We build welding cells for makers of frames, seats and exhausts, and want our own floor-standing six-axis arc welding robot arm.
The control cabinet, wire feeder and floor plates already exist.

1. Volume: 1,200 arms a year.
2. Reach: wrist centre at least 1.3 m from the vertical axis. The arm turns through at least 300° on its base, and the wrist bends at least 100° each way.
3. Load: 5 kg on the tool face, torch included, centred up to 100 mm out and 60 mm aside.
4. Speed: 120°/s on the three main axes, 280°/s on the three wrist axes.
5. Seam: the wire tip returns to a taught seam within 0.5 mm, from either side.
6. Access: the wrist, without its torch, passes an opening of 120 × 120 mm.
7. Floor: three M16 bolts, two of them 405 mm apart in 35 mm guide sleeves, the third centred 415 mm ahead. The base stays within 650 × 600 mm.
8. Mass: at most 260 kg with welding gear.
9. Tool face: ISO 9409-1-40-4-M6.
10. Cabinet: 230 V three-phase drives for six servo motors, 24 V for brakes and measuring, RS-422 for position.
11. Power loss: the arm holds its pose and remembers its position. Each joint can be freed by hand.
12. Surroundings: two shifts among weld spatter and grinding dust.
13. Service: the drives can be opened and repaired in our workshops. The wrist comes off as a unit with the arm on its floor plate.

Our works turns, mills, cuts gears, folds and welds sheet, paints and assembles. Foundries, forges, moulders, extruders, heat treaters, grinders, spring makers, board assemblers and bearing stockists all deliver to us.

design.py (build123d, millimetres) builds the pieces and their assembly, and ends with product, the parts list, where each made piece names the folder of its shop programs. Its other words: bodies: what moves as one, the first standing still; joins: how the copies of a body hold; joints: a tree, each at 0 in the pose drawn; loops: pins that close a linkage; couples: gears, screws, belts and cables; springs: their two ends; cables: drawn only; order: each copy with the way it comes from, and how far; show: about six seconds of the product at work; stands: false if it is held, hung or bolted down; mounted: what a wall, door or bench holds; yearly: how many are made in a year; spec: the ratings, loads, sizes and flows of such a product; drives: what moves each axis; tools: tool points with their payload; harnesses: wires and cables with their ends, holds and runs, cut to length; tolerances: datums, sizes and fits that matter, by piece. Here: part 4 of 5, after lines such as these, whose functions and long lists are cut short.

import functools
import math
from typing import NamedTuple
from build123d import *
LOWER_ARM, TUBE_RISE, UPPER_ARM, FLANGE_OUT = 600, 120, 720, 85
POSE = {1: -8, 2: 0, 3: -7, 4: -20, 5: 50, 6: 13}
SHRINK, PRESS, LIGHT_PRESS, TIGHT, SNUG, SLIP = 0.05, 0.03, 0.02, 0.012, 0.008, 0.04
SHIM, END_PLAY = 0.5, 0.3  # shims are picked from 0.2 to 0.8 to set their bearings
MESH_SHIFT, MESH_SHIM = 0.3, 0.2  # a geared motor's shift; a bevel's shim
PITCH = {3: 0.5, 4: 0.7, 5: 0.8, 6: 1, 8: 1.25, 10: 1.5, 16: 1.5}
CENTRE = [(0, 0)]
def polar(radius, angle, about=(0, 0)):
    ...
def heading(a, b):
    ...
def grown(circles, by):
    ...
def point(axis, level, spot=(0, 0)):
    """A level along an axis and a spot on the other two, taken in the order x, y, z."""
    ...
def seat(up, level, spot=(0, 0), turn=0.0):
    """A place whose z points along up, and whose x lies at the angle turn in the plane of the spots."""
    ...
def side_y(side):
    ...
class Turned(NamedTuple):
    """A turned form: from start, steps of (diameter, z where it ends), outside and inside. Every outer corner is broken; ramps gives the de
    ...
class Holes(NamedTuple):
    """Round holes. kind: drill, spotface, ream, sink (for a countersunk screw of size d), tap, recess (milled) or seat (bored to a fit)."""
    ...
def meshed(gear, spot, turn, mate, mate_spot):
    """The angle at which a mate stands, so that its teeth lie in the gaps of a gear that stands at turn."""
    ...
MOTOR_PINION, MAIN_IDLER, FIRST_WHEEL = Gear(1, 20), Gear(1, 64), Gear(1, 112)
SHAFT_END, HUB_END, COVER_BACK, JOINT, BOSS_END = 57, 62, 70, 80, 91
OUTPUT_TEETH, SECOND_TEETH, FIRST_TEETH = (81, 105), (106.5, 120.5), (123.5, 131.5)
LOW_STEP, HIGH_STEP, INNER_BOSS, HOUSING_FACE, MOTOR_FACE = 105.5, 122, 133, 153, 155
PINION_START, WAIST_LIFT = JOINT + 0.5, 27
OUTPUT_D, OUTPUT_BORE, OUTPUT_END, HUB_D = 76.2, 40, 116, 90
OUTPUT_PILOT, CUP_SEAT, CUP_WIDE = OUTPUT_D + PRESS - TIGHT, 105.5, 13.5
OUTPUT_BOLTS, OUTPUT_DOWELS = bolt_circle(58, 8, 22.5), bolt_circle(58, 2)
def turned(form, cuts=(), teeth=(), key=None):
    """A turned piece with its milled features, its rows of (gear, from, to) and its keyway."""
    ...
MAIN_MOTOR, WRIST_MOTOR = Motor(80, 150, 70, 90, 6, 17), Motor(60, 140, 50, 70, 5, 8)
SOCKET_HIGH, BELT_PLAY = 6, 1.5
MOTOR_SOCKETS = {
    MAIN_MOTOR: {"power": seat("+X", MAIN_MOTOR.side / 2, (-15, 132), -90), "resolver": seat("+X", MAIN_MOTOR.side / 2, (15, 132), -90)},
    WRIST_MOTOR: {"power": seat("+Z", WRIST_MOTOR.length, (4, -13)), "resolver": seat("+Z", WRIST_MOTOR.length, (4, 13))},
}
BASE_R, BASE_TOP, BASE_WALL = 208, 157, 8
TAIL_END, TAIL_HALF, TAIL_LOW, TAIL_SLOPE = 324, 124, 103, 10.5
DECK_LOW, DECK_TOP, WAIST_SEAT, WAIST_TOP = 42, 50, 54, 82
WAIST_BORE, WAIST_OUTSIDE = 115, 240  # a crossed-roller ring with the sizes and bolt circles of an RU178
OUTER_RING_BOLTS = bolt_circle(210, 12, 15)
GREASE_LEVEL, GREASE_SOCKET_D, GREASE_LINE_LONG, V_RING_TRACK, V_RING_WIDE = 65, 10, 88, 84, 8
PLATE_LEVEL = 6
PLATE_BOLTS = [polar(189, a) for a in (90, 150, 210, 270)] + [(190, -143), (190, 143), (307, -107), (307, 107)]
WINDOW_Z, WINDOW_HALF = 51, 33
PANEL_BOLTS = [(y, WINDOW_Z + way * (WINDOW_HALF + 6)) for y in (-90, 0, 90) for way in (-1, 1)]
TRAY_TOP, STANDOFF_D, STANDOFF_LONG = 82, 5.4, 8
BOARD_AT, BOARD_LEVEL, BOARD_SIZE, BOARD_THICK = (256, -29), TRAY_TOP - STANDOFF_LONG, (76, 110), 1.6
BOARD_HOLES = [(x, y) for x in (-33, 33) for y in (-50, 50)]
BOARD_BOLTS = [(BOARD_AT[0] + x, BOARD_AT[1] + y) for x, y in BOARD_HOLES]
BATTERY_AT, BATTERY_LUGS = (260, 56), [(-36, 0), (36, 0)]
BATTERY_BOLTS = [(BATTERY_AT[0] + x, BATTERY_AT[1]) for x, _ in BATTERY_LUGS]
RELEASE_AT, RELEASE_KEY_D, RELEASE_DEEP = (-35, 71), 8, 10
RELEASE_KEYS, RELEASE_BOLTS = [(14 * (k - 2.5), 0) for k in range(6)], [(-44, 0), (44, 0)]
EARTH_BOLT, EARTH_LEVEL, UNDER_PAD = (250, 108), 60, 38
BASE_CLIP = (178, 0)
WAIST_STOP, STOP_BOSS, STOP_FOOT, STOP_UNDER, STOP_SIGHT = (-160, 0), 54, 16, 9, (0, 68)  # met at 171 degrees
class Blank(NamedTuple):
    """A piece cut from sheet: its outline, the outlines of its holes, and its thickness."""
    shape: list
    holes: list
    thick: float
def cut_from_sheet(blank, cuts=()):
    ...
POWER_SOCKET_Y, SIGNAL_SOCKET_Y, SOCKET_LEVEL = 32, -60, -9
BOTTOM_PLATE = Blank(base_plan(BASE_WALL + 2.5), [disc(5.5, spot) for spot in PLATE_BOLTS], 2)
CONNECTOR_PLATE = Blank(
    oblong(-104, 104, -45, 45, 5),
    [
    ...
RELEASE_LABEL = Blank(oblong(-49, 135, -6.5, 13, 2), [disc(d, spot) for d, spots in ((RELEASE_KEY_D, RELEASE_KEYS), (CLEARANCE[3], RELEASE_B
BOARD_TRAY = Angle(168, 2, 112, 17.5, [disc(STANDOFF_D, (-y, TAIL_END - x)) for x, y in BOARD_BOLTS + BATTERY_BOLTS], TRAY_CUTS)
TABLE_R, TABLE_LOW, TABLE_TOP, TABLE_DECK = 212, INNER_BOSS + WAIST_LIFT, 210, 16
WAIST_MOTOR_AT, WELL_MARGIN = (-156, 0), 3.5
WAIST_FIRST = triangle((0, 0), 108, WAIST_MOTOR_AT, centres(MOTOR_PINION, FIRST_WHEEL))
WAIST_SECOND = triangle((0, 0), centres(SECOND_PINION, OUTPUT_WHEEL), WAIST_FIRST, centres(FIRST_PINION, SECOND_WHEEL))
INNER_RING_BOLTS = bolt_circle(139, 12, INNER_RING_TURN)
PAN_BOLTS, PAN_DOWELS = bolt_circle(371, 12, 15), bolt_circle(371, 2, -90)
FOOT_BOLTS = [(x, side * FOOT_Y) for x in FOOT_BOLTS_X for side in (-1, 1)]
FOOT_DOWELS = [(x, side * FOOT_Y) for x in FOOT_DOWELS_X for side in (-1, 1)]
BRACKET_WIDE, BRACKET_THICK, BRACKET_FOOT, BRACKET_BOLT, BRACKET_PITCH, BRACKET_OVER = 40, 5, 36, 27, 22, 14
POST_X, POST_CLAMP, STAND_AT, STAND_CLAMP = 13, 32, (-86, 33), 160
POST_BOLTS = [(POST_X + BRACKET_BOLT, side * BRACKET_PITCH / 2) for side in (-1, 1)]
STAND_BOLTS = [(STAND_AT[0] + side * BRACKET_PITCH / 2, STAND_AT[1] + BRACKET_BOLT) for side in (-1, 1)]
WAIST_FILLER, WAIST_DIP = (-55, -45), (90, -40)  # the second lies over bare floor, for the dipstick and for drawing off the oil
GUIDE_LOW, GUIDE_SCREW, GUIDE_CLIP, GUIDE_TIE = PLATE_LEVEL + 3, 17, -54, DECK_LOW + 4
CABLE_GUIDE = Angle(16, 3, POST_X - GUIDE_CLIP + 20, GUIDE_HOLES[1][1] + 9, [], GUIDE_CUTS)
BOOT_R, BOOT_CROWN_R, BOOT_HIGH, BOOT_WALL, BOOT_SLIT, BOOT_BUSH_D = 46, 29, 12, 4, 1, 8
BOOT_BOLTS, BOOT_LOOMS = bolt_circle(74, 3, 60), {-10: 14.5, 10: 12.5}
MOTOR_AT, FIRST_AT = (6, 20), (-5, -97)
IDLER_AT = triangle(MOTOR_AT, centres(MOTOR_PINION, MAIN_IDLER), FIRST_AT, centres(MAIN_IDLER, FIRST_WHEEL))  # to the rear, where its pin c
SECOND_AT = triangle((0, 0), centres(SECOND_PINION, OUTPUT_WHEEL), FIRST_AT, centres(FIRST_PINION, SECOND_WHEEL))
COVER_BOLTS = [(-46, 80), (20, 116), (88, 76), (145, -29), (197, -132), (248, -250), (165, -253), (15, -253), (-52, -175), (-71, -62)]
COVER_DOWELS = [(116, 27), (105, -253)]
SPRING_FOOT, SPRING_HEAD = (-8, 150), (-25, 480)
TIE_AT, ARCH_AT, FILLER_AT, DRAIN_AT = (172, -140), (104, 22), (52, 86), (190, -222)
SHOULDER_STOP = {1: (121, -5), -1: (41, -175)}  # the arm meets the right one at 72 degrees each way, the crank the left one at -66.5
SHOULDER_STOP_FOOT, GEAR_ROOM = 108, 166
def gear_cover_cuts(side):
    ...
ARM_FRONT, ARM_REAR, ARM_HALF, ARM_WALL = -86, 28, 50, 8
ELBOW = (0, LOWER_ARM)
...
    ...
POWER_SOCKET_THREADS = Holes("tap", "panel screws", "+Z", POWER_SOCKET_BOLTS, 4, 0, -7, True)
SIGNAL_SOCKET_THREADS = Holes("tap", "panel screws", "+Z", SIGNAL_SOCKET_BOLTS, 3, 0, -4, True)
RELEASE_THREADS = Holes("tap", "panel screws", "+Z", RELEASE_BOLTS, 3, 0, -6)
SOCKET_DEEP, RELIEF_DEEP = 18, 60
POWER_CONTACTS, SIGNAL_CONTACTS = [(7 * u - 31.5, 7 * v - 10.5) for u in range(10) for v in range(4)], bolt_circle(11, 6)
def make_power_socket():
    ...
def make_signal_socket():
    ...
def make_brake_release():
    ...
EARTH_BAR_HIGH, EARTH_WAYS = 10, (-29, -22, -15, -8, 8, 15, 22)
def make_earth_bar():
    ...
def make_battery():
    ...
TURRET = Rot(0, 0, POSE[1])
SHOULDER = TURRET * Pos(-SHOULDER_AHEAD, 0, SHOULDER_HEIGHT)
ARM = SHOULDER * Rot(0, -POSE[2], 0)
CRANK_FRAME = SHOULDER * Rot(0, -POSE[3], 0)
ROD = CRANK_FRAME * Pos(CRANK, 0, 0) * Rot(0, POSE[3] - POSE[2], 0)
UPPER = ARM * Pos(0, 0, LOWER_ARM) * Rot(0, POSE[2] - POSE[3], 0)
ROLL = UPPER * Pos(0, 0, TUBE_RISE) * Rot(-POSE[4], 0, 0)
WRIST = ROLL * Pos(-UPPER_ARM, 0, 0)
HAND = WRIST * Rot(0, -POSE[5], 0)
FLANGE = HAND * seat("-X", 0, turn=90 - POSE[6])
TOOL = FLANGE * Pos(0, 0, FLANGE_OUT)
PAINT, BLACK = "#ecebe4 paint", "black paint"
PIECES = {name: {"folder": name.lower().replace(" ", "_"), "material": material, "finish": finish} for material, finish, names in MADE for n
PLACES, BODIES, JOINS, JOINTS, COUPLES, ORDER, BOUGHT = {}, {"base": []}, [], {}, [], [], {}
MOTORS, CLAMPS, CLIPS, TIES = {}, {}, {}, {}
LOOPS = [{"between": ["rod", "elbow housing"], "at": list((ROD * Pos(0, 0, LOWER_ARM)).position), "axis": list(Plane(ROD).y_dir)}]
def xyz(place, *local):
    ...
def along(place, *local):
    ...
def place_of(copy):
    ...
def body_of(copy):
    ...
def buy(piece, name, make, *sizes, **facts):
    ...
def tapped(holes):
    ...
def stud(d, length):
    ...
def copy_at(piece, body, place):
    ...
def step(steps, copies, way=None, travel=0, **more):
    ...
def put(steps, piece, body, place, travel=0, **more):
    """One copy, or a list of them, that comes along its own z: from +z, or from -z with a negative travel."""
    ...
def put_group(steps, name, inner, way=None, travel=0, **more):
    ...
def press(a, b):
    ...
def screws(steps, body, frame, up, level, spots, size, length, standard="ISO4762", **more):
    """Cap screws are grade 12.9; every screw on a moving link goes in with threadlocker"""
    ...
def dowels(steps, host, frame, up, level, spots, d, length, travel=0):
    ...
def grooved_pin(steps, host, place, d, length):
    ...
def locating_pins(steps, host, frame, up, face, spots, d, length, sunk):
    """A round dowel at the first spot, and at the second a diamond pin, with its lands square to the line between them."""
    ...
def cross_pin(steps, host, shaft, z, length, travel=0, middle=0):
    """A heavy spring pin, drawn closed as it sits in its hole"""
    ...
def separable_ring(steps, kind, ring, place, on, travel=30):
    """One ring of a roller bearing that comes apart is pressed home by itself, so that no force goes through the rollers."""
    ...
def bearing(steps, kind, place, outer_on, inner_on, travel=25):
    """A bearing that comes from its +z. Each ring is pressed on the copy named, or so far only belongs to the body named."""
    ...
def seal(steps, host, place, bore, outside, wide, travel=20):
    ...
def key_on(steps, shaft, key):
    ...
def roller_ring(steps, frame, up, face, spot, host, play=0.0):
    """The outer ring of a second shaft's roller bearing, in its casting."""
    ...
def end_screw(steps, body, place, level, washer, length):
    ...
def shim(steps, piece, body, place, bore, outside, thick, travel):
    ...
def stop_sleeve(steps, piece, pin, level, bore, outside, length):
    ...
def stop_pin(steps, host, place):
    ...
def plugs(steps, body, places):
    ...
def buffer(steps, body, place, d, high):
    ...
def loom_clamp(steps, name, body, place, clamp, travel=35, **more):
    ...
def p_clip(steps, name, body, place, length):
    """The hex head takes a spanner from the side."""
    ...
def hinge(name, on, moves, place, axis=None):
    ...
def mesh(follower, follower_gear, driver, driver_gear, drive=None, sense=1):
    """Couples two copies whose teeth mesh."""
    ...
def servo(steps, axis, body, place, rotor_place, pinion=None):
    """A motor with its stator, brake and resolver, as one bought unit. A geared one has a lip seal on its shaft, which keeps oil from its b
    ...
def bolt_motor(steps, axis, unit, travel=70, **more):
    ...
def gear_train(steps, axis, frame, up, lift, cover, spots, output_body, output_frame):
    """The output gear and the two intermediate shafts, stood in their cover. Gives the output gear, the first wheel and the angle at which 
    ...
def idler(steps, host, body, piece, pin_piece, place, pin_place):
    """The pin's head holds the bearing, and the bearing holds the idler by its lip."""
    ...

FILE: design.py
def shoulder_gearbox(axis, side, output_body, output_frame):
    hand, outer, inner, steps, tub, unit = "Right" if side > 0 else "Left", side_y(side), side_y(-side), [], [], []
    spots = {"First": FIRST_AT, "Second": SECOND_AT}
    cover = put(steps, hand + " cover", "turret", SHOULDER)
    gear_side, arm_side = SHOULDER * seat(outer, side * (BOSS_END - CUP_WIDE)), SHOULDER * seat(inner, side * (HUB_END + CUP_WIDE))
    for cup in (gear_side, arm_side):
        separable_ring(steps, "LL714649", "outer", cup, cover)
    output, wheel, turn = gear_train(steps, axis, SHOULDER, outer, 0, cover, spots, output_body, output_frame)
    separable_ring(steps, "LL714649", "inner", arm_side, output)  # the gear's free end stands on the anvil
    put(steps, "Hub shim", output_body, output_frame * seat(inner, side * HUB_END), 25)
    press(put(steps, "Seal ring", output_body, output_frame * seat(outer, 0), -25), output)
    seal(steps, cover, SHOULDER * seat(inner, side * (HUB_END - 1)), HUB_D, 110, 7)
    housing = put(tub, hand + " housing", "turret", SHOULDER)
    roller_ring(tub, SHOULDER, inner, side * INNER_BOSS, SECOND_AT, housing, END_PLAY)
    turn = meshed(FIRST_WHEEL, FIRST_AT, turn, MAIN_IDLER, IDLER_AT)
    between = idler(tub, housing, f"idler {axis}", "Main idler", "Main idler pin", *(SHOULDER * seat(inner, side * FIRST_TEETH[1], IDLER_AT, t) for t in (turn, 0)))
    mesh(between, MAIN_IDLER, wheel, FIRST_WHEEL, sense=-1)
    locating_pins(tub, housing, SHOULDER, inner, side * JOINT, COVER_DOWELS, 6, 16, 8)
    put_group(steps, f"housing {axis}", tub, along(SHOULDER, 0, side, 0), 80)  # on anaerobic flange sealant
    screws(steps, "turret", SHOULDER, inner, side * (JOINT - 4), COVER_BOLTS, 6, 16, travel=40)
    plugs(steps, "turret", [SHOULDER * seat(inner, side * COVER_BACK, spot) for spot in (FILLER_AT, DRAIN_AT)])
    stop_pin(steps, housing, SHOULDER * seat(inner, side * SHOULDER_STOP_FOOT, SHOULDER_STOP[side]))
    for name, mount in (("tie", seat(inner, side * COVER_BACK, TIE_AT, 30)), ("arch", seat(outer, side * HOUSING_FACE, ARCH_AT, -15))):
        TIES[name, axis] = put(steps, buy("Tie mount", "screw-on cable tie mount M4", make_tie_mount, material="PA6", finish="white plastic"), "turret", SHOULDER * mount, 20)
        screws(steps, "turret", SHOULDER * mount, "+Z", 3, CENTRE, 4, 8, "ISO7380")
    turn = meshed(MAIN_IDLER, IDLER_AT, turn, MOTOR_PINION, MOTOR_AT)
    servo(unit, axis, "turret", *(SHOULDER * seat(outer, side * MOTOR_FACE, MOTOR_AT, t) for t in (-90, turn)), MOTOR_PINION)
    mesh(MOTORS[axis][1], MOTOR_PINION, between, MAIN_IDLER, sense=-1)
    bolt_motor(steps, axis, unit)
    return steps


def shoulder_unit():
    steps, table, pan, unit = [], [], [], []
    arm = put(steps, "Lower arm", "lower arm", ARM)
    for name, spot in zip(("arm low", "arm high"), ARM_CLAMPS):
        loom_clamp(steps, name, "lower arm", ARM * seat("+X", ARM_CLAMP_X, spot, 90), ARM_CLAMP, 130)
    for side in (-1, 1):
        bearing(steps, "32005", ARM * seat(side_y(side), side * ELBOW_BEARING[0], ELBOW), arm, "elbow housing")
        seal(steps, arm, ARM * seat(side_y(side), side * (ELBOW_BEARING[1] + 0.5), ELBOW), STUB_D, 47, 6)
    buffer(steps, "lower arm", ARM * seat("+X", ARM_REAR - 0.4, ARM_BUFFER), 20, 10)
    put_group(steps, "gearbox 2", shoulder_gearbox(2, 1, "lower arm", ARM), along(ARM, 0, 1, 0), 60)
    screws(steps, "lower arm", ARM, "-Y", SHAFT_END - 15, OUTPUT_BOLTS, 8, 30, travel=130)  # both hubs seat on flange sealant
    gearbox = shoulder_gearbox(3, -1, "crank", CRANK_FRAME)
    hub = put(gearbox, "Crank hub", "crank", CRANK_FRAME * seat("-Y", 0), -30)
    screws(gearbox, "crank", CRANK_FRAME, "+Y", 15 - SHAFT_END, OUTPUT_BOLTS, 8, 30, travel=70)
    bearing(gearbox, "6818", ARM * seat("+Y", -ARM_HALF), arm, hub, 45)
    key_on(gearbox, hub, CRANK_KEY)
    put_group(steps, "gearbox 3", gearbox, along(ARM, 0, -1, 0), 60)
    crank = put(steps, "Crank", "crank", CRANK_FRAME, path=[along(ARM, 0, 24, 0), along(CRANK_FRAME, 260, 0, 0)])
    screws(steps, "crank", CRANK_FRAME, "-Z", PINCH_SEAT, [PINCH_AT], 10, 50, travel=70)
    JOINS.append([crank, hub, "clamp"])
    press(put(steps, "Rod pin", "crank", CRANK_FRAME * seat("+Y", 0, ROD_PIN_AT), 30), crank)

    turntable = put(table, "Turntable", "turret", TURRET)
    oil_pan = put(pan, "Oil pan", "turret", TURRET)
    seal(pan, oil_pan, TURRET * seat("-Z", JOINT + WAIST_LIFT - 0.5), OUTPUT_D, 95.25, 9.5, -20)  # the gear goes through it behind a fitting cone
    spots = {"First": WAIST_FIRST, "Second": WAIST_SECOND}
    fixed, wheel, turn = gear_train(pan, 1, TURRET, "+Z", WAIST_LIFT, oil_pan, spots, "base", Pos())
    press(put(pan, "Cable tube", "base", Pos(0, 0, OUTPUT_END + WAIST_LIFT - 20), 60), fixed)
    roller_ring(table, TURRET, "-Z", TABLE_LOW, WAIST_SECOND, turntable, END_PLAY)
    seal(table, turntable, TURRET * Pos(0, 0, TABLE_TOP - 10), 42, 55, 7)
    locating_pins(table, turntable, TURRET, "-Z", TABLE_LOW, PAN_DOWELS, 6, 16, 8)
    for pair in (FOOT_DOWELS[::2], FOOT_DOWELS[1::2]):
        locating_pins(table, turntable, TURRET, "+Z", TABLE_TOP, pair, 6, 14, 6.5)
    plugs(table, "turret", [TURRET * seat("+Z", TABLE_TOP, spot) for spot in (WAIST_FILLER, WAIST_DIP)])
    for name, place, bolts in (("post", Pos(POST_X, 0, TABLE_TOP) * Rot(0, 0, -90), POST_BOLTS), ("stand", Pos(*STAND_AT, TABLE_TOP), STAND_BOLTS)):
        put(table, "Cable " + name, "turret", TURRET * place, 20)
        screws(table, "turret", TURRET, "+Z", TABLE_TOP + BRACKET_THICK, bolts, 6, 12)
    loom_clamp(table, "stand", "turret", place_of("Cable stand-1") * seat("-Y", 0, (0, STAND_CLAMP), -90), ARM_CLAMP)
    turn = meshed(FIRST_WHEEL, WAIST_FIRST, turn, MOTOR_PINION, WAIST_MOTOR_AT)
    servo(unit, 1, "turret", *(TURRET * seat("+Z", MOTOR_FACE + WAIST_LIFT, WAIST_MOTOR_AT, t) for t in (180, turn)), MOTOR_PINION)
    mesh(MOTORS[1][1], MOTOR_PINION, wheel, FIRST_WHEEL)
    bolt_motor(table, 1, unit)
    put_group(steps, "turntable", table, [0, 0, -1], 200)
    screws(steps, "turret", TURRET, "-Z", TABLE_TOP - TABLE_DECK + 1.5, FOOT_BOLTS, 10, 30, travel=70)
    put_group(steps, "gearbox 1", pan, [0, 0, -1], 80)  # pan and housings stand on anaerobic flange sealant
    screws(steps, "turret", TURRET, "-Z", TABLE_LOW - 9, PAN_BOLTS, 6, 20, travel=90)
    name, facts = "crossed roller bearing 115 x 240 x 28 UU P5, sealed on both sides, ordered with its outer ring tapped M8 and an M6 grease port", {"material": "bearing steel 100Cr6", "finish": "steel"}
    rings = [
        copy_at(buy("Waist bearing outer ring", name, make_waist_ring, "outer", grams=4000, threads=tapped(WAIST_THREADS) + tapped(GREASE_PORT), **facts), "base", Pos(0, 0, WAIST_SEAT)),
        copy_at(buy("Waist bearing inner ring", name, make_waist_ring, "inner", grams=2800, **facts), "turret", TURRET * Pos(0, 0, WAIST_SEAT)),
    ]
    step(steps, rings, [0, 0, -1], 40)
    for part, host in ((rings[1], oil_pan), (rings[0], "Base-1"), (fixed, "Base-1")):
        press(part, host)
    v_ring = buy("V-ring", "V-ring seal V-250L NBR", make_v_ring, material="rubber NBR", finish="black rubber")
    press(put(steps, v_ring, "base", Pos(0, 0, V_RING_TRACK - V_RING_WIDE), -40), rings[0])
    screws(steps, "turret", TURRET, "-Z", WAIST_SEAT + 10, INNER_RING_BOLTS, 8, 30)
    return steps


def bevel_turn(gear, place, mate, mate_place):
    """The place of a mate, turned about its own axis until its teeth lie in the gaps of a bevel gear."""
    toward = [heading((0, 0), along(a.inverse() * b)) for a, b in ((place, mate_place), (mate_place, place))]
    pitch = 360 / mate.teeth
    return mate_place * Rot(0, 0, (toward[1] + toward[0] * gear.teeth / mate.teeth) % pitch - pitch / 2)


def set_screw(steps, hub, z, flat, length):
    screws(steps, body_of(hub), place_of(hub), "+X", flat / 2 - FLAT_DEEP + length, [(0, level) for level in z], 4, length, "ISO4026", travel=28)


def pinch_screw(steps, copy, sleeve, end, shaft):
    screws(steps, body_of(copy), place_of(copy), "+Y", sleeve.head, [sleeve.spots[end]], sleeve.screw, sleeve.length, travel=70)
    JOINS.append([copy, shaft, "clamp"])


def coupling_on(steps, piece, sleeve, pinion):
    """A sleeve on its pinion, turned so that its screws point at the key holes."""
    turn = -90 + math.degrees(math.asin(4 * sleeve.spots[1][0] / (TUBE_D + TUBE_BORE)))
    copy = put(steps, piece, body_of(pinion), WRIST * seat("+X", CROSS_X, turn=turn), 60)
    pinch_screw(steps, copy, sleeve, 0, pinion)
    return copy, sleeve


def wrist_unit():
    steps, hand_steps, nose, carrier_steps = [], [], [], []
    hand = put(hand_steps, "Hand", "hand", HAND)
    shaft = put(nose, "Flange shaft", "flange", FLANGE)
    driven = put(nose, "Mitre gear", "flange", FLANGE, -20)
    cross_pin(nose, driven, shaft, MITRE_PIN_Z, 18)
    shim(nose, "Mitre shim", "flange", FLANGE * Pos(0, 0, FLANGE_BEARINGS - SHIM), 20, 28, SHIM, 50)  # sets the mitres' mesh
    for k in range(2):
        bearing(nose, "7004", FLANGE * Pos(0, 0, FLANGE_BEARINGS + 12 * k), hand, shaft, 45)
    turn_place = bevel_turn(MITRE, FLANGE, MITRE, HAND * seat("-Y", 0, turn=90))
    # The three bearings that face the gap between hand and fork are sealed: they keep grease in and weld dust out
    bearing(hand_steps, "6801 2RS", HAND * seat("+Y", -MITRE_BACK - 5), hand, "mitre", 60)
    mitre = put(hand_steps, "Mitre gear", "mitre", turn_place, -55)
    put_group(hand_steps, "flange shaft", nose, along(FLANGE), 60)
    nose_place = HAND * seat("-X", 0)
    cap = []
    retainer = put(cap, "Retainer", "hand", nose_place)
    seal(cap, retainer, nose_place * Pos(0, 0, 61), 26, 34, 4, -15)
    put_group(hand_steps, "retainer", cap, along(FLANGE), 25)
    screws(hand_steps, "hand", nose_place, "+Z", 67, RETAINER_BOLTS, 3, 12)
    key_on(nose, shaft, FLANGE_KEY)
    flange = put(hand_steps, "Tool flange", "flange", FLANGE, 25)
    press(flange, shaft)
    end_screw(hand_steps, "flange", FLANGE, 74, "Hard washer M6", 16)
    screws(hand_steps, "hand", HAND, "-Z", 0.5 - HAND_R, [(0, -MITRE_PIN_Z)], 5, 6, "ISO4026")

    fork = put(steps, "Wrist fork", "tube", WRIST)
    put_group(steps, "hand", hand_steps, along(WRIST, -1, 0, 0), 90)
    # Each gear gets its bearing on the bench; warmed by 50 K, the aluminium fork takes the outer rings without force
    unit = []
    bend_gear = put(unit, "Bend gear", "hand", HAND * seat("+Y", 0))
    bearing(unit, "6810", WRIST * seat("-Y", FORK_FLOOR), fork, bend_gear)
    _, far = bearing(unit, "6801", HAND * seat("-Y", 26), bend_gear, "turn gear")
    put_group(steps, "bend gear", unit, along(HAND, 0, 1, 0), 35)
    screws(steps, "hand", HAND, "+Y", 40, HAND_BOLTS, 4, 20)
    unit = []
    turn_gear = put(unit, "Turn gear", "turn gear", turn_place)
    shim(unit, "Wrist shim", "turn gear", turn_place * Pos(0, 0, FORK_FLOOR + 0.5), 12, 18, SHIM, -70)
    bearing(unit, "6001 2RS", turn_place * seat("-Z", FORK_FLOOR + 0.5), fork, turn_gear, 70)
    put_group(steps, "turn gear", unit, along(turn_place), 80)
    press(far, turn_gear)  # against an anvil through the bend gear's bore
    cross_pin(steps, mitre, turn_gear, MITRE_PIN_Z, 18, 70)
    screws(steps, "hand", HAND, "+Z", HAND_R - 0.5, [(0, -MITRE_PIN_Z)], 5, 6, "ISO4026", travel=40)
    hinge("turn gear", "tube", "turn gear", turn_place * Pos(0, 0, FORK_FLOOR - 4))
    hinge("mitre", "hand", "mitre", turn_place * Pos(0, 0, MITRE_BACK))
    LOOPS.append({"between": ["mitre", "turn gear"], "at": xyz(turn_place, 5, 0, MITRE_PIN_Z), "axis": along(turn_place, 1, 0, 0)})
    mesh(mitre, MITRE, driven, MITRE)

    pinion_place, bevels = {}, {}
    for axis, side, wheel, name, bevel, pinion in ((5, 1, bend_gear, "Bend", BEND_BEVEL, BEND_PINION), (6, -1, turn_gear, "Turn", TURN_BEVEL, TURN_PINION)):
        up, body = side_y(side), f"cross shaft {axis}"
        x, _, z = along(WRIST.inverse() * place_of(wheel), 1, 0, 0)
        turn = meshed(WRIST_WHEEL, (0, 0), heading((0, 0), (x, z)), WRIST_IDLER, WRIST_IDLER_AT)
        place = WRIST * seat(up, 0, CROSS_AT, meshed(WRIST_IDLER, WRIST_IDLER_AT, turn, CROSS_PINION, CROSS_AT))
        shim(steps, "Inner bevel shim", "tube", place * Pos(0, 0, FORK_FLOOR - 10 - MESH_SHIM), 16, 19, MESH_SHIM, 25)  # with the outer one, it sets the bevels' mesh
        bevels[axis] = put(steps, name + " bevel", body, place, path=[along(place, 0, 0, -2.5), along(WRIST, 90, 0, 0)])
        unit = []
        cross = put(unit, "Cross shaft", body, place)
        bearing(unit, "6800", place * seat("-Z", FORK_FLOOR - 5), fork, cross)
        put_group(steps, body, unit, along(place), 40)
        cross_pin(steps, bevels[axis], cross, BEVEL_PIN_Z, 18, 65)
        hinge(body, "tube", body, place * Pos(0, 0, FORK_FLOOR - 5))
        between = idler(steps, fork, f"idler {axis}", "Wrist idler", "Idler pin", *(WRIST * seat(up, side * WRIST_TEETH[0], WRIST_IDLER_AT, t) for t in (turn, 90)))
        mesh(between, WRIST_IDLER, wheel, WRIST_WHEEL)
        mesh(cross, CROSS_PINION, between, WRIST_IDLER)
        dowels(steps, fork, WRIST, up, side * (FORK_OUT - 4.5), WRIST_COVER_DOWELS, 3, 8)
        unit = []
        cover = put(unit, "Wrist cover", "tube", WRIST * seat(up, side * FORK_OUT))
        shim(unit, "Outer bevel shim", "tube", place * seat("-Z", FORK_OUT + 5 + MESH_SHIM), 13, 16, MESH_SHIM, 15)
        bearing(unit, "688", place * seat("-Z", FORK_OUT + 5), cover, cross)
        put_group(steps, f"wrist cover {axis}", unit, along(place), 15)
        screws(steps, "tube", WRIST, up, side * (FORK_OUT + WRIST_COVER_THICK - 0.1), WRIST_COVER_BOLTS, 3, 12, "ISO10642")
        screws(steps, "tube", WRIST, up, side * (FORK_OUT + WRIST_COVER_THICK - 0.2), COVER_PLUGS, 6, 6, "ISO4026")
        pinion_place[axis] = bevel_turn(bevel, place, pinion, WRIST * seat("+X", CROSS_X, turn=180))

    carrier_place = WRIST * seat("+X", WRIST_BACK - 3)
    carrier = put(carrier_steps, "Pinion carrier", "tube", carrier_place)
    # Each pinion goes through its front bearing first; the rear one is then pressed by both its rings, with the pinion's head on the anvil
    _, front = bearing(carrier_steps, "6804", carrier_place * seat("-Z", 7), carrier, "drive shaft 5")
    outer, inner = pinion_place[5], pinion_place[6]
    bend_pinion = put(carrier_steps, "Bend pinion", "drive shaft 5", outer, -40)
    press(front, bend_pinion)
    bearing(carrier_steps, "6804", carrier_place * seat("+Z", 10), carrier, bend_pinion, 45)
    _, front = bearing(carrier_steps, "HK0808", outer * seat("-Z", NEEDLE_FLOOR), bend_pinion, "drive shaft 6")
    shim(carrier_steps, "Pinion shim", "drive shaft 5", outer * Pos(0, 0, PINION_FACE - MESH_SHIM), 8, THRUST_D, MESH_SHIM, -10)
    for piece, name, body, level, thick in (
        ("Thrust washer", "thrust bearing washer AS 0819", "drive shaft 5", TURN_PINION_BACK + THRUST_CAGE, THRUST_WASHER),
        ("Thrust needle ring", "needle roller thrust bearing AXK 0819", "drive shaft 6", TURN_PINION_BACK, THRUST_CAGE),
    ):
        put(carrier_steps, buy(piece, name, make_washer, 8.1, THRUST_D - 0.2, thick, material="bearing steel 100Cr6", finish="steel"), body, outer * Pos(0, 0, level), -10)
    turn_pinion = put(carrier_steps, "Turn pinion", "drive shaft 6", inner, -80)
    press(front, turn_pinion)
    bearing(carrier_steps, "688", outer * seat("+Z", PINION_END - 5), bend_pinion, turn_pinion, 45)
    couplings = {5: coupling_on(carrier_steps, "Coupling", COUPLING, bend_pinion), 6: coupling_on(carrier_steps, "Inner coupling", INNER_COUPLING, turn_pinion)}
    put_group(steps, "pinions", carrier_steps, path=[along(WRIST, 4, 0, 0), along(WRIST, 1, -1.5, 0), along(WRIST, 0.5, -1.2, 0), along(WRIST, 45, 0, 0)])
    screws(steps, "tube", carrier_place, "+Z", 9, CARRIER_BOLTS, 4, 16)
    for up, way in (("+Z", 1), ("-Z", -1)):
        screws(steps, "tube", WRIST, up, way * (TUBE_D / 2 - 0.5), [BEVEL_PLUG], 6, 6, "ISO4026")
    for axis, copy, pinion, bevel in ((5, bend_pinion, BEND_PINION, BEND_BEVEL), (6, turn_pinion, TURN_PINION, TURN_BEVEL)):
        hinge(f"drive shaft {axis}", "tube", f"drive shaft {axis}", carrier_place)
        mesh(copy, pinion, bevels[axis], bevel)
    return steps, flange, couplings


def drive_shafts(steps):
    """Each shaft gets its pulley and bearings on the bench, and goes into the arm from behind. Gives the shafts, pulleys and belts."""
    place, outer, inner, shafts, pulleys, belts = ROLL * seat("+X", 0), [], [], {}, {}, {}
    pulleys[5] = put(outer, "Bend pulley", "drive shaft 5", place * Pos(0, 0, BELT_LEVEL[5]))
    bearing(outer, "6805", place * seat("-Z", CASE_FRONT), "tube", pulleys[5], 35)
    shafts[5] = put(outer, "Outer shaft", "drive shaft 5", place, -30)
    cross_pin(outer, shafts[5], pulleys[5], HUB_PIN_X, 6, middle=OUTER_SHAFT_D / 2 - 3.2)
    shafts[6] = put(inner, "Inner shaft", "drive shaft 6", place)
    bearing(inner, "6801", place * Pos(0, 0, MIDDLE_BEARING), pulleys[5], shafts[6], 30)
    pulleys[6] = put(inner, "Turn pulley", "drive shaft 6", place * Pos(0, 0, BELT_LEVEL[6]), 25)
    set_screw(inner, pulleys[6], [GRUB_Z], JOURNAL_D, 8)
    bearing(inner, "6801", place * Pos(0, 0, CASE_FLOOR), "elbow housing", shafts[6])
    for axis, unit, teeth, long, grams in ((5, outer, LARGE_TEETH, 219, 5), (6, inner, TURN_TEETH, 177, 4)):
        belt = buy(f"Toothed belt {long}", f"toothed belt HTD {long}-3M-9", make_belt, teeth, material="rubber CR", finish="black rubber", grams=grams)
        press(pulleys[axis], shafts[axis])
        put_group(steps, f"drive shaft {axis}", unit, along(place), 620)
        belts[axis] = put(steps, belt, "elbow housing", UPPER * seat("+X", BELT_LEVEL[axis] + 0.25, TUBE, MOTOR_ANGLE[axis]), 30)
    return shafts, pulleys, belts

def upper_arm_unit():
    steps, tube_steps, wall_steps = [], [], []
    rear, tube_place = along(UPPER, 1, 0, 0), ROLL * seat("+X", 0)
    housing = put(steps, "Elbow housing", "elbow housing", UPPER)
    press(put(steps, "Rod pin", "elbow housing", UPPER * seat("+Y", 0, ROD_PIN_AT), 30), housing)
    buffer(steps, "elbow housing", UPPER * seat("-Z", CHEEK_ROOF, FOLD_BUFFER), 30, 10)
    grooved_pin(steps, housing, UPPER * seat("-Z", TUBE_RISE - SPINDLE_WAIST / 2 - 1, ROLL_STOP), 10, 35)
    put(tube_steps, "Arm tube", "tube", tube_place)
    spindle = put(tube_steps, "Spindle", "tube", tube_place, 15)
    screws(tube_steps, "tube", tube_place, "+Z", BARREL_FRONT - 2.1, TUBE_BOLTS, 5, 25, "ISO10642")
    seal(tube_steps, housing, UPPER * seat("-X", BARREL_FRONT + 7, TUBE), SPINDLE_SEAL, 100, 7, -240)
    bearing(tube_steps, "6815", UPPER * seat("+X", FRONT_BEARING - 10, TUBE), housing, spindle, 240)
    lug = grooved_pin(tube_steps, spindle, tube_place * seat("+Y", 24, (0, ROLL_STOP[0])), 8, 18)
    stop_sleeve(tube_steps, "Roll stop sleeve", lug, SPINDLE_WAIST / 2 - 24, 8, 16, 6)
    put_group(steps, "tube", tube_steps, along(UPPER, -1, 0, 0), 250)  # into the warmed barrel; a split plate behind the flange pushes the seal home
    bearing(steps, "6814", UPPER * seat("+X", REAR_BEARING, TUBE), housing, spindle)  # pressed by both its rings at once
    put(steps, "Roll shim", "tube", tube_place * Pos(0, 0, REAR_BEARING + 10), 20)
    wheel = put(steps, "Roll wheel", "tube", tube_place, 20)
    screws(steps, "tube", tube_place, "+Z", ROLL_BOLT_SEAT, ROLL_BOLTS, 5, 12)
    press(wheel, spindle)
    locating_pins(steps, housing, UPPER, "+X", CASE_JOINT, CASE_DOWELS[::-1], 6, 24, 7.5)
    wall = put(wall_steps, "Gear wall", "elbow housing", UPPER * seat("+X", CASE_JOINT))
    seal(wall_steps, wall, UPPER * seat("+X", CASE_JOINT, TUBE), ROLL_HUB_D, 55, 4, -15)
    put_group(steps, "gear wall", wall_steps, rear, 30)  # flange sealant on both its faces

    turn = meshed(ROLL_WHEEL, TUBE, -POSE[4], CLUSTER_PINION, CLUSTER_AT)
    place = UPPER * seat("+X", 0, CLUSTER_AT, turn)
    bearing(steps, "696", place * Pos(0, 0, ROLL_FLOOR - 5), housing, "roll cluster")
    steps.insert(1, steps.pop())
    unit = []
    cluster = put(unit, "Roll cluster", "roll cluster", place)
    bearing(unit, "696", place * Pos(0, 0, CASE_FLOOR), "elbow housing", cluster)
    put_group(steps, "roll cluster", unit, along(place), 25)
    hinge("roll cluster", "elbow housing", "roll cluster", place * Pos(0, 0, CASE_JOINT))
    mesh(cluster, CLUSTER_PINION, wheel, ROLL_WHEEL)
    shafts, pulleys, belts = drive_shafts(steps)
    step(steps, [copy_at("Gear case", "elbow housing", UPPER)], rear, 45)
    screws(steps, "elbow housing", UPPER, "+X", CASE_BACK - 6, CASE_BOLTS, 5, 45)
    for axis, spot in WRIST_MOTOR_AT.items():
        unit, place = [], UPPER * seat("+X", CASE_BACK, spot, MOTOR_ANGLE[axis] + SOCKET_TURN[axis])
        if axis == 4:
            servo(unit, axis, "elbow housing", place, UPPER * seat("+X", CASE_BACK, spot, meshed(CLUSTER_WHEEL, CLUSTER_AT, turn, ROLL_PINION, spot)), ROLL_PINION)
            mesh(MOTORS[axis][1], ROLL_PINION, cluster, CLUSTER_WHEEL)
        else:
            servo(unit, axis, "elbow housing", place, place)
            small = put(unit, "Motor pulley", f"rotor {axis}", place * Pos(0, 0, BELT_LEVEL[axis] - CASE_BACK), -35)
            set_screw(unit, small, [PULLEY_WIDE + 3.5], WRIST_MOTOR.shaft, 6)
            COUPLES.append({"follows": f"rotor {axis}", "drive": f"drive shaft {axis}", "between": [small, pulleys[axis]], "belt": belts[axis]})
        bolt_motor(steps, axis, unit)
    screws(steps, "elbow housing", UPPER, "+X", CASE_BACK, [ROLL_FILLER], 8, 8, "ISO4026")
    screws(steps, "elbow housing", UPPER, "-Z", DRAIN_FACE, [ROLL_DRAIN], 6, 10, "ISO4026")
    hatch = HATCH_FACE - BELT_HATCH.thick
    put(steps, "Belt hatch", "elbow housing", UPPER * Pos(0, 0, hatch), -15)
    screws(steps, "elbow housing", UPPER, "-Z", hatch, HATCH_BOLTS, 4, 12, "ISO7380")
    loom_clamp(steps, "elbow", "elbow housing", UPPER * seat("-Z", hatch, CASE_CLAMP, 8), ARM_CLAMP)  # turned to lead the looms past the rod

    wrist, flange, couplings = wrist_unit()
    put_group(steps, "wrist", wrist, along(UPPER, -1, 0, 0), 100)
    for pair, side in ((WRIST_BOLTS[:2], 1), (WRIST_BOLTS[2:], -1)):
        screws(steps, "tube", WRIST, "-X", WRIST_BOLT_SEAT, pair, 5, 30, path=[along(WRIST, -85, 0, 0), along(WRIST, 0, 0, side * 40)])
    for axis, shaft in shafts.items():
        pinch_screw(steps, *couplings[axis], 1, shaft)
    plugs(steps, "tube", [tube_place * seat("+X", TUBE_D / 2 - 0.7, spot) for spot in TUBE_PLUGS])
    return steps, flange


def rod_unit():
    steps = []
    tube = put(steps, "Rod tube", "rod", ROD)
    places = [ROD * seat("+Y", 0, spot) for spot in ((0, 0), ELBOW)]
    for eye, place, pin in zip(put(steps, "Rod eye", "rod", places, 25), places, ("Rod pin-1", "Rod pin-2")):
        JOINS.append([eye, tube, "weld"])  # TIG fillet
        bearing(steps, "4202", place * Pos(0, 0, -7), eye, pin)
    return steps


BOARD = Pos(*BOARD_AT, BOARD_LEVEL) * Rot(180, 0, 0)
PANEL = seat("+X", TAIL_END, (0, WINDOW_Z))
EARTH_BAR = seat("-Z", EARTH_LEVEL, EARTH_BOLT)
RELEASE = seat("+X", TAIL_END - BOARD_TRAY.thick, RELEASE_AT)


def fit_out_base(steps):
    base = put(steps, "Base", "base", Pos())
    p_clip(steps, "base", "base", seat("-Z", UNDER_PAD, BASE_CLIP, 235), 10)
    stop_pin(steps, base, seat("+Z", STOP_FOOT, WAIST_STOP))
    plugs(steps, "base", [seat("-X", 1.5 - BASE_R, STOP_SIGHT)])
    bush = buy("Cable bush", "nylon snap bushing for a 40 mm hole", turned, Turned(-2, [(44, 0), (OUTPUT_BORE + SHRINK, 10)], [(35, 10)], 0.8), material="PA6", finish="black plastic")
    press(put(steps, bush, "base", Pos(0, 0, DECK_LOW), -55), base)
    put(steps, buy("Earth bar", "brass earth bar with 7 screw terminals", make_earth_bar, material="brass", finish="brass"), "base", EARTH_BAR, 70)
    screws(steps, "base", EARTH_BAR, "+Z", EARTH_BAR_HIGH, CENTRE, 5, 20, travel=100)
    panel = []
    plate, tray = put(panel, "Connector plate", "base", PANEL), copy_at("Board tray", "base", seat("-Z", TRAY_TOP, (TAIL_END, 0), -90))
    step(panel, [tray], [-1, 0, 0], 20)
    JOINS.append([tray, plate, "weld"])  # four spots
    thread = Holes("tap", "screw", "+Z", CENTRE, 3, STANDOFF_LONG, 0, True)
    standoff = buy("Standoff", "self-clinching standoff M3 x 8", make_washer, 3, STANDOFF_D + SHRINK, STANDOFF_LONG, material="steel", finish="zinc steel", threads=tapped(thread))
    for copy in put(panel, standoff, "base", [seat("-Z", TRAY_TOP, spot) for spot in BOARD_BOLTS + BATTERY_BOLTS], -15):
        press(copy, tray)
    for name, sold, make, y, holes, length in (
        ("Power socket", "heavy-duty panel socket with strain-relief tongue, 40 contacts and leading PE, 400 V 10 A", make_power_socket, POWER_SOCKET_Y, POWER_SOCKET_THREADS, 8),
        ("Signal socket", "M23 panel socket, 6 contacts, square flange", make_signal_socket, SIGNAL_SOCKET_Y, SIGNAL_SOCKET_THREADS, 6),
    ):
        put(panel, buy(name, sold, make, material="aluminium", finish="dark grey paint", threads=tapped(holes)), "base", PANEL * Pos(y, SOCKET_LEVEL, 0), -20)
        screws(panel, "base", PANEL * Pos(y, SOCKET_LEVEL, 0), "+Z", CONNECTOR_PLATE.thick, holes.spots, holes.d, length, "ISO7380")
    name = "sealed push-button switch strip, six momentary changeover contacts with bussed make and break sides and varistors, 30 V 3 A"
    put(panel, buy("Brake release", name, make_brake_release, material="PA6-GF30", finish="black plastic", grams=30, threads=tapped(RELEASE_THREADS)), "base", RELEASE, -12)
    level = BOARD_TRAY.thick + CONNECTOR_PLATE.thick
    name = "self-adhesive aluminium label 184 x 19.5 x 0.5, holed, engraved with AXIS 1 to 6 over the keys from the left, and PROP THE ARM FIRST, OR IT DROPS beside them"
    label = put(panel, buy("Release label", name, cut_from_sheet, RELEASE_LABEL, material="aluminium", finish="aluminium"), "base", RELEASE * Pos(0, 0, level), 10)
    JOINS.append([label, plate, "glue"])
    screws(panel, "base", RELEASE, "+Z", level + RELEASE_LABEL.thick, RELEASE_BOLTS, 3, 8)
    put(panel, "Measurement board", "base", BOARD, 20)
    screws(panel, "base", BOARD, "+Z", BOARD_THICK, BOARD_HOLES, 3, 8)
    battery = buy("Battery", "lithium battery pack 3.6 V 7.2 Ah in a case with lugs, fuse and leads", make_battery, material="ABS", finish="blue plastic", grams=75)
    put(panel, battery, "base", seat("-Z", TRAY_TOP - BOARD_TRAY.thick, BATTERY_AT), 20)
    screws(panel, "base", Pos(), "-Z", BOARD_LEVEL - 2, BATTERY_BOLTS, 3, 8)
    put_group(steps, "connector panel", panel, along(PANEL), 120)
    screws(steps, "base", Pos(), "+X", TAIL_END + CONNECTOR_PLATE.thick, PANEL_BOLTS, 5, 10, "ISO7380")


def grease_line(steps):
    place, facts = seat("+Y", WAIST_OUTSIDE / 2, (0, GREASE_LEVEL)), {"material": "steel", "finish": "zinc steel"}
    line = buy("Grease line", f"grease nipple extension M6 x {GREASE_LINE_LONG}, taper thread", make_grease_line, threads=stud(6, 6) + tapped(GREASE_SOCKET), **facts)
    put(steps, line, "base", place, GREASE_LINE_LONG + 12)
    put(steps, buy("Grease nipple", "grease nipple DIN 71412 A M6", make_grease_nipple, threads=stud(6, 5.5), **facts), "base", place * Pos(0, 0, GREASE_LINE_LONG), 15)


def close_base(steps):
    """Once the looms are laid, the room under the deck is shut above and below."""
    deck, squeezed = TURRET * Pos(0, 0, TABLE_TOP), BOOT_WALL - 0.5
    step(steps, [copy_at("Cable boot", "turret", deck)], path=[along(TURRET, -34, 0, 0), along(TURRET, 0, 0, 55), along(TURRET, 300, 0, 0)])
    form = Turned(0, [(BOOT_BUSH_D, squeezed), (13, squeezed + 1.5)], [(5.3, squeezed + 1.5)], 0.3)
    bush = buy("Boot bush", "flanged spacer bush 5.3 x 8 x 5", turned, form, material="steel", finish="zinc steel")
    for x, y in BOOT_BOLTS:
        path = [along(TURRET, 0, 0, 25), along(TURRET, 0, math.copysign(BOOT_R, y) - y, 0), along(TURRET, 300, 0, 0)]
        put(steps, bush, "turret", deck * Pos(x, y), path=path)
        screws(steps, "turret", deck, "+Z", squeezed + 1.5, [(x, y)], 5, 12, path=path)
    unit, under = [], PLATE_LEVEL - BOTTOM_PLATE.thick
    plate = put(unit, "Bottom plate", "base", Pos(0, 0, under))
    JOINS.append([put(unit, "Glide liner", "base", Pos(0, 0, PLATE_LEVEL), 10), plate, "glue"])
    put_group(steps, "bottom plate", unit, [0, 0, -1], 15)
    screws(steps, "base", Pos(), "-Z", under, PLATE_BOLTS, 5, 10, "ISO7380")


SUPPORT = UPPER * Pos(POST_FOOT[0], -PAD_FACE - 1.5 * SUPPORT_THICK, POST_FOOT[1]) * Rot(0, -POST_LEAN, 0)
SUPPORT_ROD = SUPPORT * Pos(0, 0, POST_LONG + SUPPORT_COIL_LONG - COIL_GRIP)
ROD_TIP = SUPPORT_ROD * Pos(point("Y", 0, support_path()[0][-1])) * Rot(0, 90 - support_path()[1], 0)
HOSE_RING = ROD_TIP * Pos(RING_R - (RING_WIRE + SUPPORT_ROD_D) / 2, 0, -8)


def welding_gear(steps, flange):
    dowels(steps, flange, TOOL, "+Z", -7.5, [TOOL_DOWEL], 6, 16)
    put(steps, buy("Crash sensor", "torch crash sensor for ISO 9409-1-40", make_crash_sensor, material="aluminium", finish="chrome", grams=620, threads=tapped(SENSOR_THREADS)), "flange", TOOL, 20)
    screws(steps, "flange", TOOL, "+Z", 10, TOOL_BOLTS, 6, 20, travel=55)
    stem = put(steps, "Torch stem", "flange", TOOL, 15)
    screws(steps, "flange", TOOL, "+Z", SENSOR_LONG + 7, STEM_BOLTS, 6, 16)
    clamp = put(steps, "Torch clamp", "flange", TOOL * Pos(0, 0, CLAMP_START), CLAMP_LONG + 5)
    name, place = "robot MIG/MAG torch 500 A with swan neck and crash sensor lead", TOOL * Pos(TORCH_OFFSET, 0, 0)
    torch = [
        copy_at(buy("Torch body", name, make_torch_body, material="PA6-GF30", finish="black plastic", grams=550), "flange", place),
        copy_at(buy("Torch neck", name, make_torch_neck, material="brass", finish="chrome", grams=250), "flange", place),
    ]
    step(steps, torch, along(TOOL), 140)
    screws(steps, "flange", place_of(clamp), "+Y", 12, CLAMP_BOLTS, 6, 25)
    JOINS.extend([[clamp, stem, "clamp"], [clamp, torch[0], "clamp"]])
    foot, boom = [], []
    bar = put(foot, "Support bar", "elbow housing", UPPER * seat("-Y", -PAD_FACE))
    post = copy_at("Support post", "elbow housing", SUPPORT)
    step(foot, [post], along(UPPER, 0, -1, 0), 25)
    put_group(steps, "support foot", foot, along(UPPER, 0, -1, 0), 30)
    screws(steps, "elbow housing", UPPER, "-Y", -PAD_FACE - SUPPORT_THICK, PAD_BOLTS, 8, 20, "ISO7380")
    spring = put(steps, "Support spring", "elbow housing", SUPPORT * Pos(0, 0, POST_LONG), 30)
    rod = put(boom, "Support rod", "elbow housing", SUPPORT_ROD)
    ring = put(boom, "Hose ring", "elbow housing", HOSE_RING, 20)
    put_group(steps, "support boom", boom, along(SUPPORT), 30)
    sleeve = buy("Hose sleeve", "rubber guard sleeve for a torch hose, 23 x 28 x 110", make_washer, HOSE_D + 1, HOSE_SLEEVE_D, 110, material="rubber NBR", finish="black rubber")
    guard = put(steps, sleeve, "elbow housing", HOSE_RING * Pos(HOSE_ASIDE, 0, -90), 130)
    band = [(0, 0, SUPPORT_ROD_D / 2), ((SUPPORT_ROD_D + HOSE_SLEEVE_D) / 2, 0, HOSE_SLEEVE_D / 2)]
    strap = buy("Hose tie", "cable tie 4.8 x 200", cut_from_sheet, Blank(grown(band, 1.3), [band], 4.8), material="PA6", finish="black plastic")
    for tie in put(steps, strap, "elbow housing", [ROD_TIP * Pos(0, 0, z) for z in (-35, -88)], in_place="tied"):
        JOINS.extend([[tie, guard, "tie"], [tie, rod, "tie"]])
    JOINS.extend([[post, bar, "weld"], [ring, rod, "weld"], [spring, post, "press"], [spring, rod, "press"]])  # MAG fillets; the coil grips both spigots


hinge("axis 1", "base", "turret", Pos(0, 0, WAIST_SEAT), 1)
hinge("axis 2", "turret", "lower arm", SHOULDER * seat("-Y", 0), 2)
hinge("axis 3", "turret", "crank", SHOULDER * seat("-Y", 0), 3)
hinge("elbow", "lower arm", "elbow housing", UPPER * seat("-Y", 0))
hinge("rod foot", "crank", "rod", ROD * seat("-Y", 0))
hinge("axis 4", "elbow housing", "tube", ROLL * seat("-X", 0), 4)
hinge("axis 5", "tube", "hand", WRIST * seat("-Y", 0), 5)
hinge("axis 6", "hand", "flange", FLANGE, 6)

fit_out_base(ORDER)
# The base is warmed by 40 K, so that ring and fixed gear drop into their seats, which are cut in one clamping and centre both as they cool.
# Seat and spigot are gauged beforehand. Before the ring's screws are tightened, a dial on the turntable must read the gear's bore true within 0.02.
# Two long M8 guide studs in the outer ring and two in the fixed gear find their holes first, in plain view; they come out as the screws go in.
put_group(ORDER, "shoulder", shoulder_unit(), [0, 0, 1], 130)
screws(ORDER, "base", Pos(), "-Z", DECK_LOW + 2, OUTER_RING_BOLTS, 8, 30, travel=80)
screws(ORDER, "base", Pos(), "-Z", SHAFT_END + WAIST_LIFT - 15, OUTPUT_BOLTS, 8, 30, travel=105)
grease_line(ORDER)
guide_steps = []
put(guide_steps, "Cable guide", "turret", TURRET * seat("+Z", GUIDE_LOW, (POST_X, 0), 90))
p_clip(guide_steps, "guide", "turret", TURRET * seat("+Z", GUIDE_LOW + CABLE_GUIDE.thick, (GUIDE_CLIP, 0), 57), 6)
put_group(ORDER, "cable guide", guide_steps, [0, 0, -1], 260)
screws(ORDER, "turret", TURRET, "-X", POST_X - CABLE_GUIDE.thick, [(0, TABLE_TOP + GUIDE_SCREW)], 5, 10, "ISO7380")
loom_clamp(ORDER, "post", "turret", TURRET * seat("-X", POST_X - CABLE_GUIDE.thick, (0, TABLE_TOP + POST_CLAMP), 90), TRUNK_CLAMP, path=[along(TURRET, 0, 0, 40), along(TURRET, 260, 0, 0)])
upper_steps, TOOL_FLANGE_COPY = upper_arm_unit()
put_group(ORDER, "upper arm", upper_steps, along(ARM), 130)
for side in (-1, 1):
    place = UPPER * seat(side_y(side), 0)
    put(ORDER, "Elbow shim", "elbow housing", place * Pos(0, 0, STUB_SEAT), 15)
    put(ORDER, "Elbow stub", "elbow housing", place, 55)
    screws(ORDER, "elbow housing", place, "+Z", CHEEK_OUT - 0.1, STUB_BOLTS, 5, 20, "ISO10642")
    screws(ORDER, "elbow housing", place, "+Z", CHEEK_OUT, CENTRE, 8, 8, "ISO4026")
put_group(ORDER, "rod", rod_unit(), path=[along(ROD, 0, 20, 0), along(ROD, 120, 0, -30)])
for body, spot, length in (("crank", (0, 0), 60), ("elbow housing", ELBOW, 70)):
    end_screw(ORDER, body, ROD * seat("+Y", 0, spot), 7, "Hard washer M8", length)
SPRING_PINS = [("turret", SHOULDER * seat("+Y", JOINT, SPRING_FOOT)), ("lower arm", ARM * seat("+Y", JOINT, SPRING_HEAD))]
for body, place in SPRING_PINS:
    LAST_OF_ARM = put(ORDER, "Spring pin", body, place, 30)
SPRINGS = []
for groove in SPRING_GROOVES:
    low, high = (Vector(xyz(place, 0, 0, groove)) for _, place in SPRING_PINS)
    place = Plane(low, x_dir=Plane(ARM).y_dir.cross(high - low), z_dir=high - low).location * Pos(0, 0, -HOOK_BEYOND)
    unit = []
    spring = put(unit, "Balance spring", "turret", place)
    for (body, pin), way in zip(SPRING_PINS, (1, -1)):
        put(unit, "Spring roller", body, pin * Pos(0, 0, groove), path=[along(place, 0, 0, way * (HOOK_EYE - ROLLER_GROOVE_D) / 2), along(ARM, 0, 45, 0)])
    put_group(ORDER, f"spring {len(SPRINGS) + 1}", unit, along(ARM, 0, 1, 0), 90)
    SPRINGS.append({"copy": spring, "from": ["turret", xyz(place)], "to": ["lower arm", xyz(place, 0, 0, SPRING_LENGTH)]})
for body, place in SPRING_PINS:
    end_screw(ORDER, body, place, SPRING_PIN_END, "Keeper washer M8", 16)
welding_gear(ORDER, TOOL_FLANGE_COPY)
close_base(ORDER)

for piece, cuts in (("Lower arm", LOWER_ARM_CUTS), ("Right cover", gear_cover_cuts(1))):
    PIECES[piece]["threads"] = [thread for cut in cuts if cut[0] == "tap" and cut.d == 16 for thread in tapped(cut)]
PIECES["Spring pin"]["threads"] = [{"male": True, "d": 16, "pitch": PITCH[16], "from": [0, 0, SPRING_PIN.start], "to": [0, 0, SPRING_PIN.outside[0][1]]}]
for piece, finish in (("Countersunk screw M5x20", PAINT), ("Set screw M8x8", PAINT), ("Set screw M6x6", PAINT), ("Button screw M8x20", "zinc steel"), ("Cap screw M6x25", "zinc steel")):
    PIECES[piece]["finish"] = finish

# ---------------------------------------------------------------- wiring

RESOLVER_PLUGS = {"J1": (1, 2), "J2": (3, 4), "J3": (5, 6)}
RESOLVER_COLOURS = ("white", "brown", "green", "yellow", "grey", "pink", "black")  # three twisted pairs, and the screen's sleeved drain wire
SERIAL_LINES = {"+24V": "red", "GND": "black", "RX+": "white", "RX-": "brown", "TX+": "green", "TX-": "yellow"}
MOTOR_LINES = {"U": "black", "V": "brown", "W": "grey", "BRAKE": "red", "RETURN": "blue"}  # contacts 1 to 5; the sixth is the plug's leading PE
PANEL_LINES = [line for line in MOTOR_LINES if line != "BRAKE"]  # each motor has one column of the power socket
MOTOR_CONTACTS, FEED_CONTACTS = POWER_CONTACTS[8:32], POWER_CONTACTS[2:4]
BRAKE_LUGS, FEED_LUGS = range(30, 46, 3), (14, 19)
LOOMS = ("power", "resolver")
# cut lengths between holds, of the power loom and of the resolver loom
FREE = {
    "post": (64, 64),
    "split": (28, 48),
    "stand": (160, 140),
    "arm low": (305, 320),
    "arm high": (332, 332),
    "elbow": (220, 216),
    "fan": (376, 350),
    "tie 2": (120, 100),
    "tie 3": (100, 100),
    "motor 1": (360, 310),
    "arch 2": (280, 285),
    "arch 3": (280, 285),
    "motor 2": (195, 210),
    "motor 3": (205, 205),
    "motor 4": (152, 150),
    "motor 5": (112, 106),
    "motor 6": (80, 75),
}


def resolver_nets(axis):
    return ["EXC", "GND", f"SIN{axis}+", f"SIN{axis}-", f"COS{axis}+", f"COS{axis}-", "GND"]


def panel_end(socket, y, spots):
    """The contacts on the back of a panel socket."""
    pins = {str(pin): xyz(PANEL, y + u, SOCKET_LEVEL + v, -SOCKET_DEEP) for pin, (u, v) in enumerate(spots, 1)}
    return {"on": socket, "by": "ferrule", "at": xyz(PANEL, y, SOCKET_LEVEL, -SOCKET_DEEP), "out": along(PANEL, 0, 0, -1), "pins": pins}


def release_end(lugs):
    """Solder lugs on the back of the brake release."""
    pins = {str(pin): xyz(RELEASE, u, -2, -RELEASE_DEEP) for pin, u in enumerate(lugs, 1)}
    return {"on": "Brake release-1", "by": "solder", "at": xyz(RELEASE, sum(lugs) / len(lugs), -2, -RELEASE_DEEP), "out": along(RELEASE, 0, 0, -1), "pins": pins}


def earth_end(ways):
    pins = {str(pin): xyz(EARTH_BAR, x, 5, EARTH_BAR_HIGH / 2) for pin, x in enumerate(ways, 1)}
    return {"on": "Earth bar-1", "by": "ferrule", "at": xyz(EARTH_BAR, sum(ways) / len(ways), 5, EARTH_BAR_HIGH / 2), "out": along(EARTH_BAR, 0, 1, 0), "pins": pins}


def bow(points):
    """Closely spaced points on a fair curve through a few."""
    curve = Spline(*points)
    return [tuple(curve @ (k / 14)) for k in range(15)]


def lay_trunk(harness):
    """Both looms share one polyurethane sleeve through axis 1: a flat coil of a turn and a half, which winds and unwinds on the bottom plate's liner."""
    holds = harness["holds"]
    for name, copy in CLIPS.items():
        holds[name] = {"by": copy, "at": xyz(place_of(copy), 0, *CLIP_EYE), "along": along(place_of(copy), 1, 0, 0)}
    holds["riser"] = {"tie": "Cable guide-1", "at": [0, 0, GUIDE_TIE], "along": [0, 0, 1]}
    holds["fork"] = {"at": [0, 0, TABLE_TOP - 30], "along": [0, 0, 1]}
    coil = [[*polar(114 - 2 * k, -90 - 30 * k), 16.5] for k in range(14)]
    rise = [xyz(TURRET, *spot) for spot in ((-53, 24, 23), (-30, 22, 23), (-8, 7, 29))]
    run = ["base", 930, [130, -35, 22], [74, -88, 17], *coil, [*polar(78, 208), 20], "guide", 95, *rise, "riser", 134, "fork"]
    harness["runs"].append({"via": run, "cover": "sleeve"})

def lay_loom(harness, loom):
    """A loom's way from the top of axis 1 to the six motors: through the lower arm, and in a loop behind the elbow."""
    k = LOOMS.index(loom)
    side, holds = 2 * k - 1, {}
    for axis, (case, _) in MOTORS.items():
        socket = place_of(case) * MOTOR_SOCKETS[MAIN_MOTOR if axis <= 3 else WRIST_MOTOR][loom]
        plug = {"by": ("M12 power 6", "M12 8")[k], "keyed": "coded, and marked with the axis"}
        harness["ends"][f"{loom} motor {axis}"] = {"on": case, "at": xyz(socket, 0, 0, SOCKET_HIGH), "out": along(socket), "exit": along(socket, 1, 0, 0), **plug}
    for name, (copy, clamp) in CLAMPS.items():
        holds[name] = {"by": copy, "at": xyz(place_of(copy), 0, side * clamp.pitch / 2, clamp.high / 2), "along": along(place_of(copy), 1, 0, 0)}
    for (name, axis), copy in TIES.items():
        holds[f"{name} {axis}"] = {"tie": copy, "at": xyz(place_of(copy), 0, 4 * side * (1 if axis == 3 else -1), 13), "along": along(place_of(copy), 1, 0, 0)}
    holds["split"] = {"at": xyz(TURRET, 0, 10 * side, 280 + 10 * side), "along": [0, 0, 1]}
    holds["fan"] = {"at": xyz(UPPER, 222 - 6 * side, 38 - 4 * side, 18), "along": along(UPPER, -0.2, -0.2, 1)}
    harness["holds"].update({f"{loom} {name}": hold for name, hold in holds.items()})

    def to(name, frame=None, *points):
        return [FREE[name][k], *(xyz(frame, *p) for p in points), f"{loom} {name}"]

    branch = f"{loom} split"
    loop = [(105, 28 - 6 * side, 20), (148, 42 - 6 * side, -15), (176 + 5 * side, 50 - 5 * side, -70), (208, 52 - 4 * side, -98 + 6 * side), (240 - 7 * side, 50 - 4 * side, -58), (230 - 6 * side, 43 - 4 * side, -10)]
    runs = [
        ["fork", *to("post"), *to("split")],
        [
            branch,
            *to("stand", TURRET, (-45, 28, 318 - 6 * side)),
            *to("arm low", SHOULDER, (0, 14 - 8 * side, 0)),
            *to("arm high", ARM, (-48, 4 - 9 * side, 300)),
            *to("elbow", UPPER, (-25, 2 - 8 * side, -5)),
            *to("fan", UPPER, *bow(loop)),
        ],
        [branch, *to("motor 1", TURRET, (-50, -45, 270), (-150, -52, 240 + 6 * side), (-205, -46, 240 + 6 * side))],
        *([f"{loom} fan", *to(f"motor {axis}")] for axis in (4, 5, 6)),
    ]
    for axis, y in ((2, 1), (3, -1)):
        over = [(u, y * v, w + 4 * side) for u, v, w in ((58, 62, 357), (71, 95, 372), (58, 140, 394), (24, 166, 435))]
        runs.append([branch, *to(f"tie {axis}"), *to(f"arch {axis}", TURRET, *over), *to(f"motor {axis}", TURRET, (-88, y * 178, 478), (-125, y * 205, 434))])
    harness["runs"] += [{"via": run, "cover": "sleeve"} for run in runs]
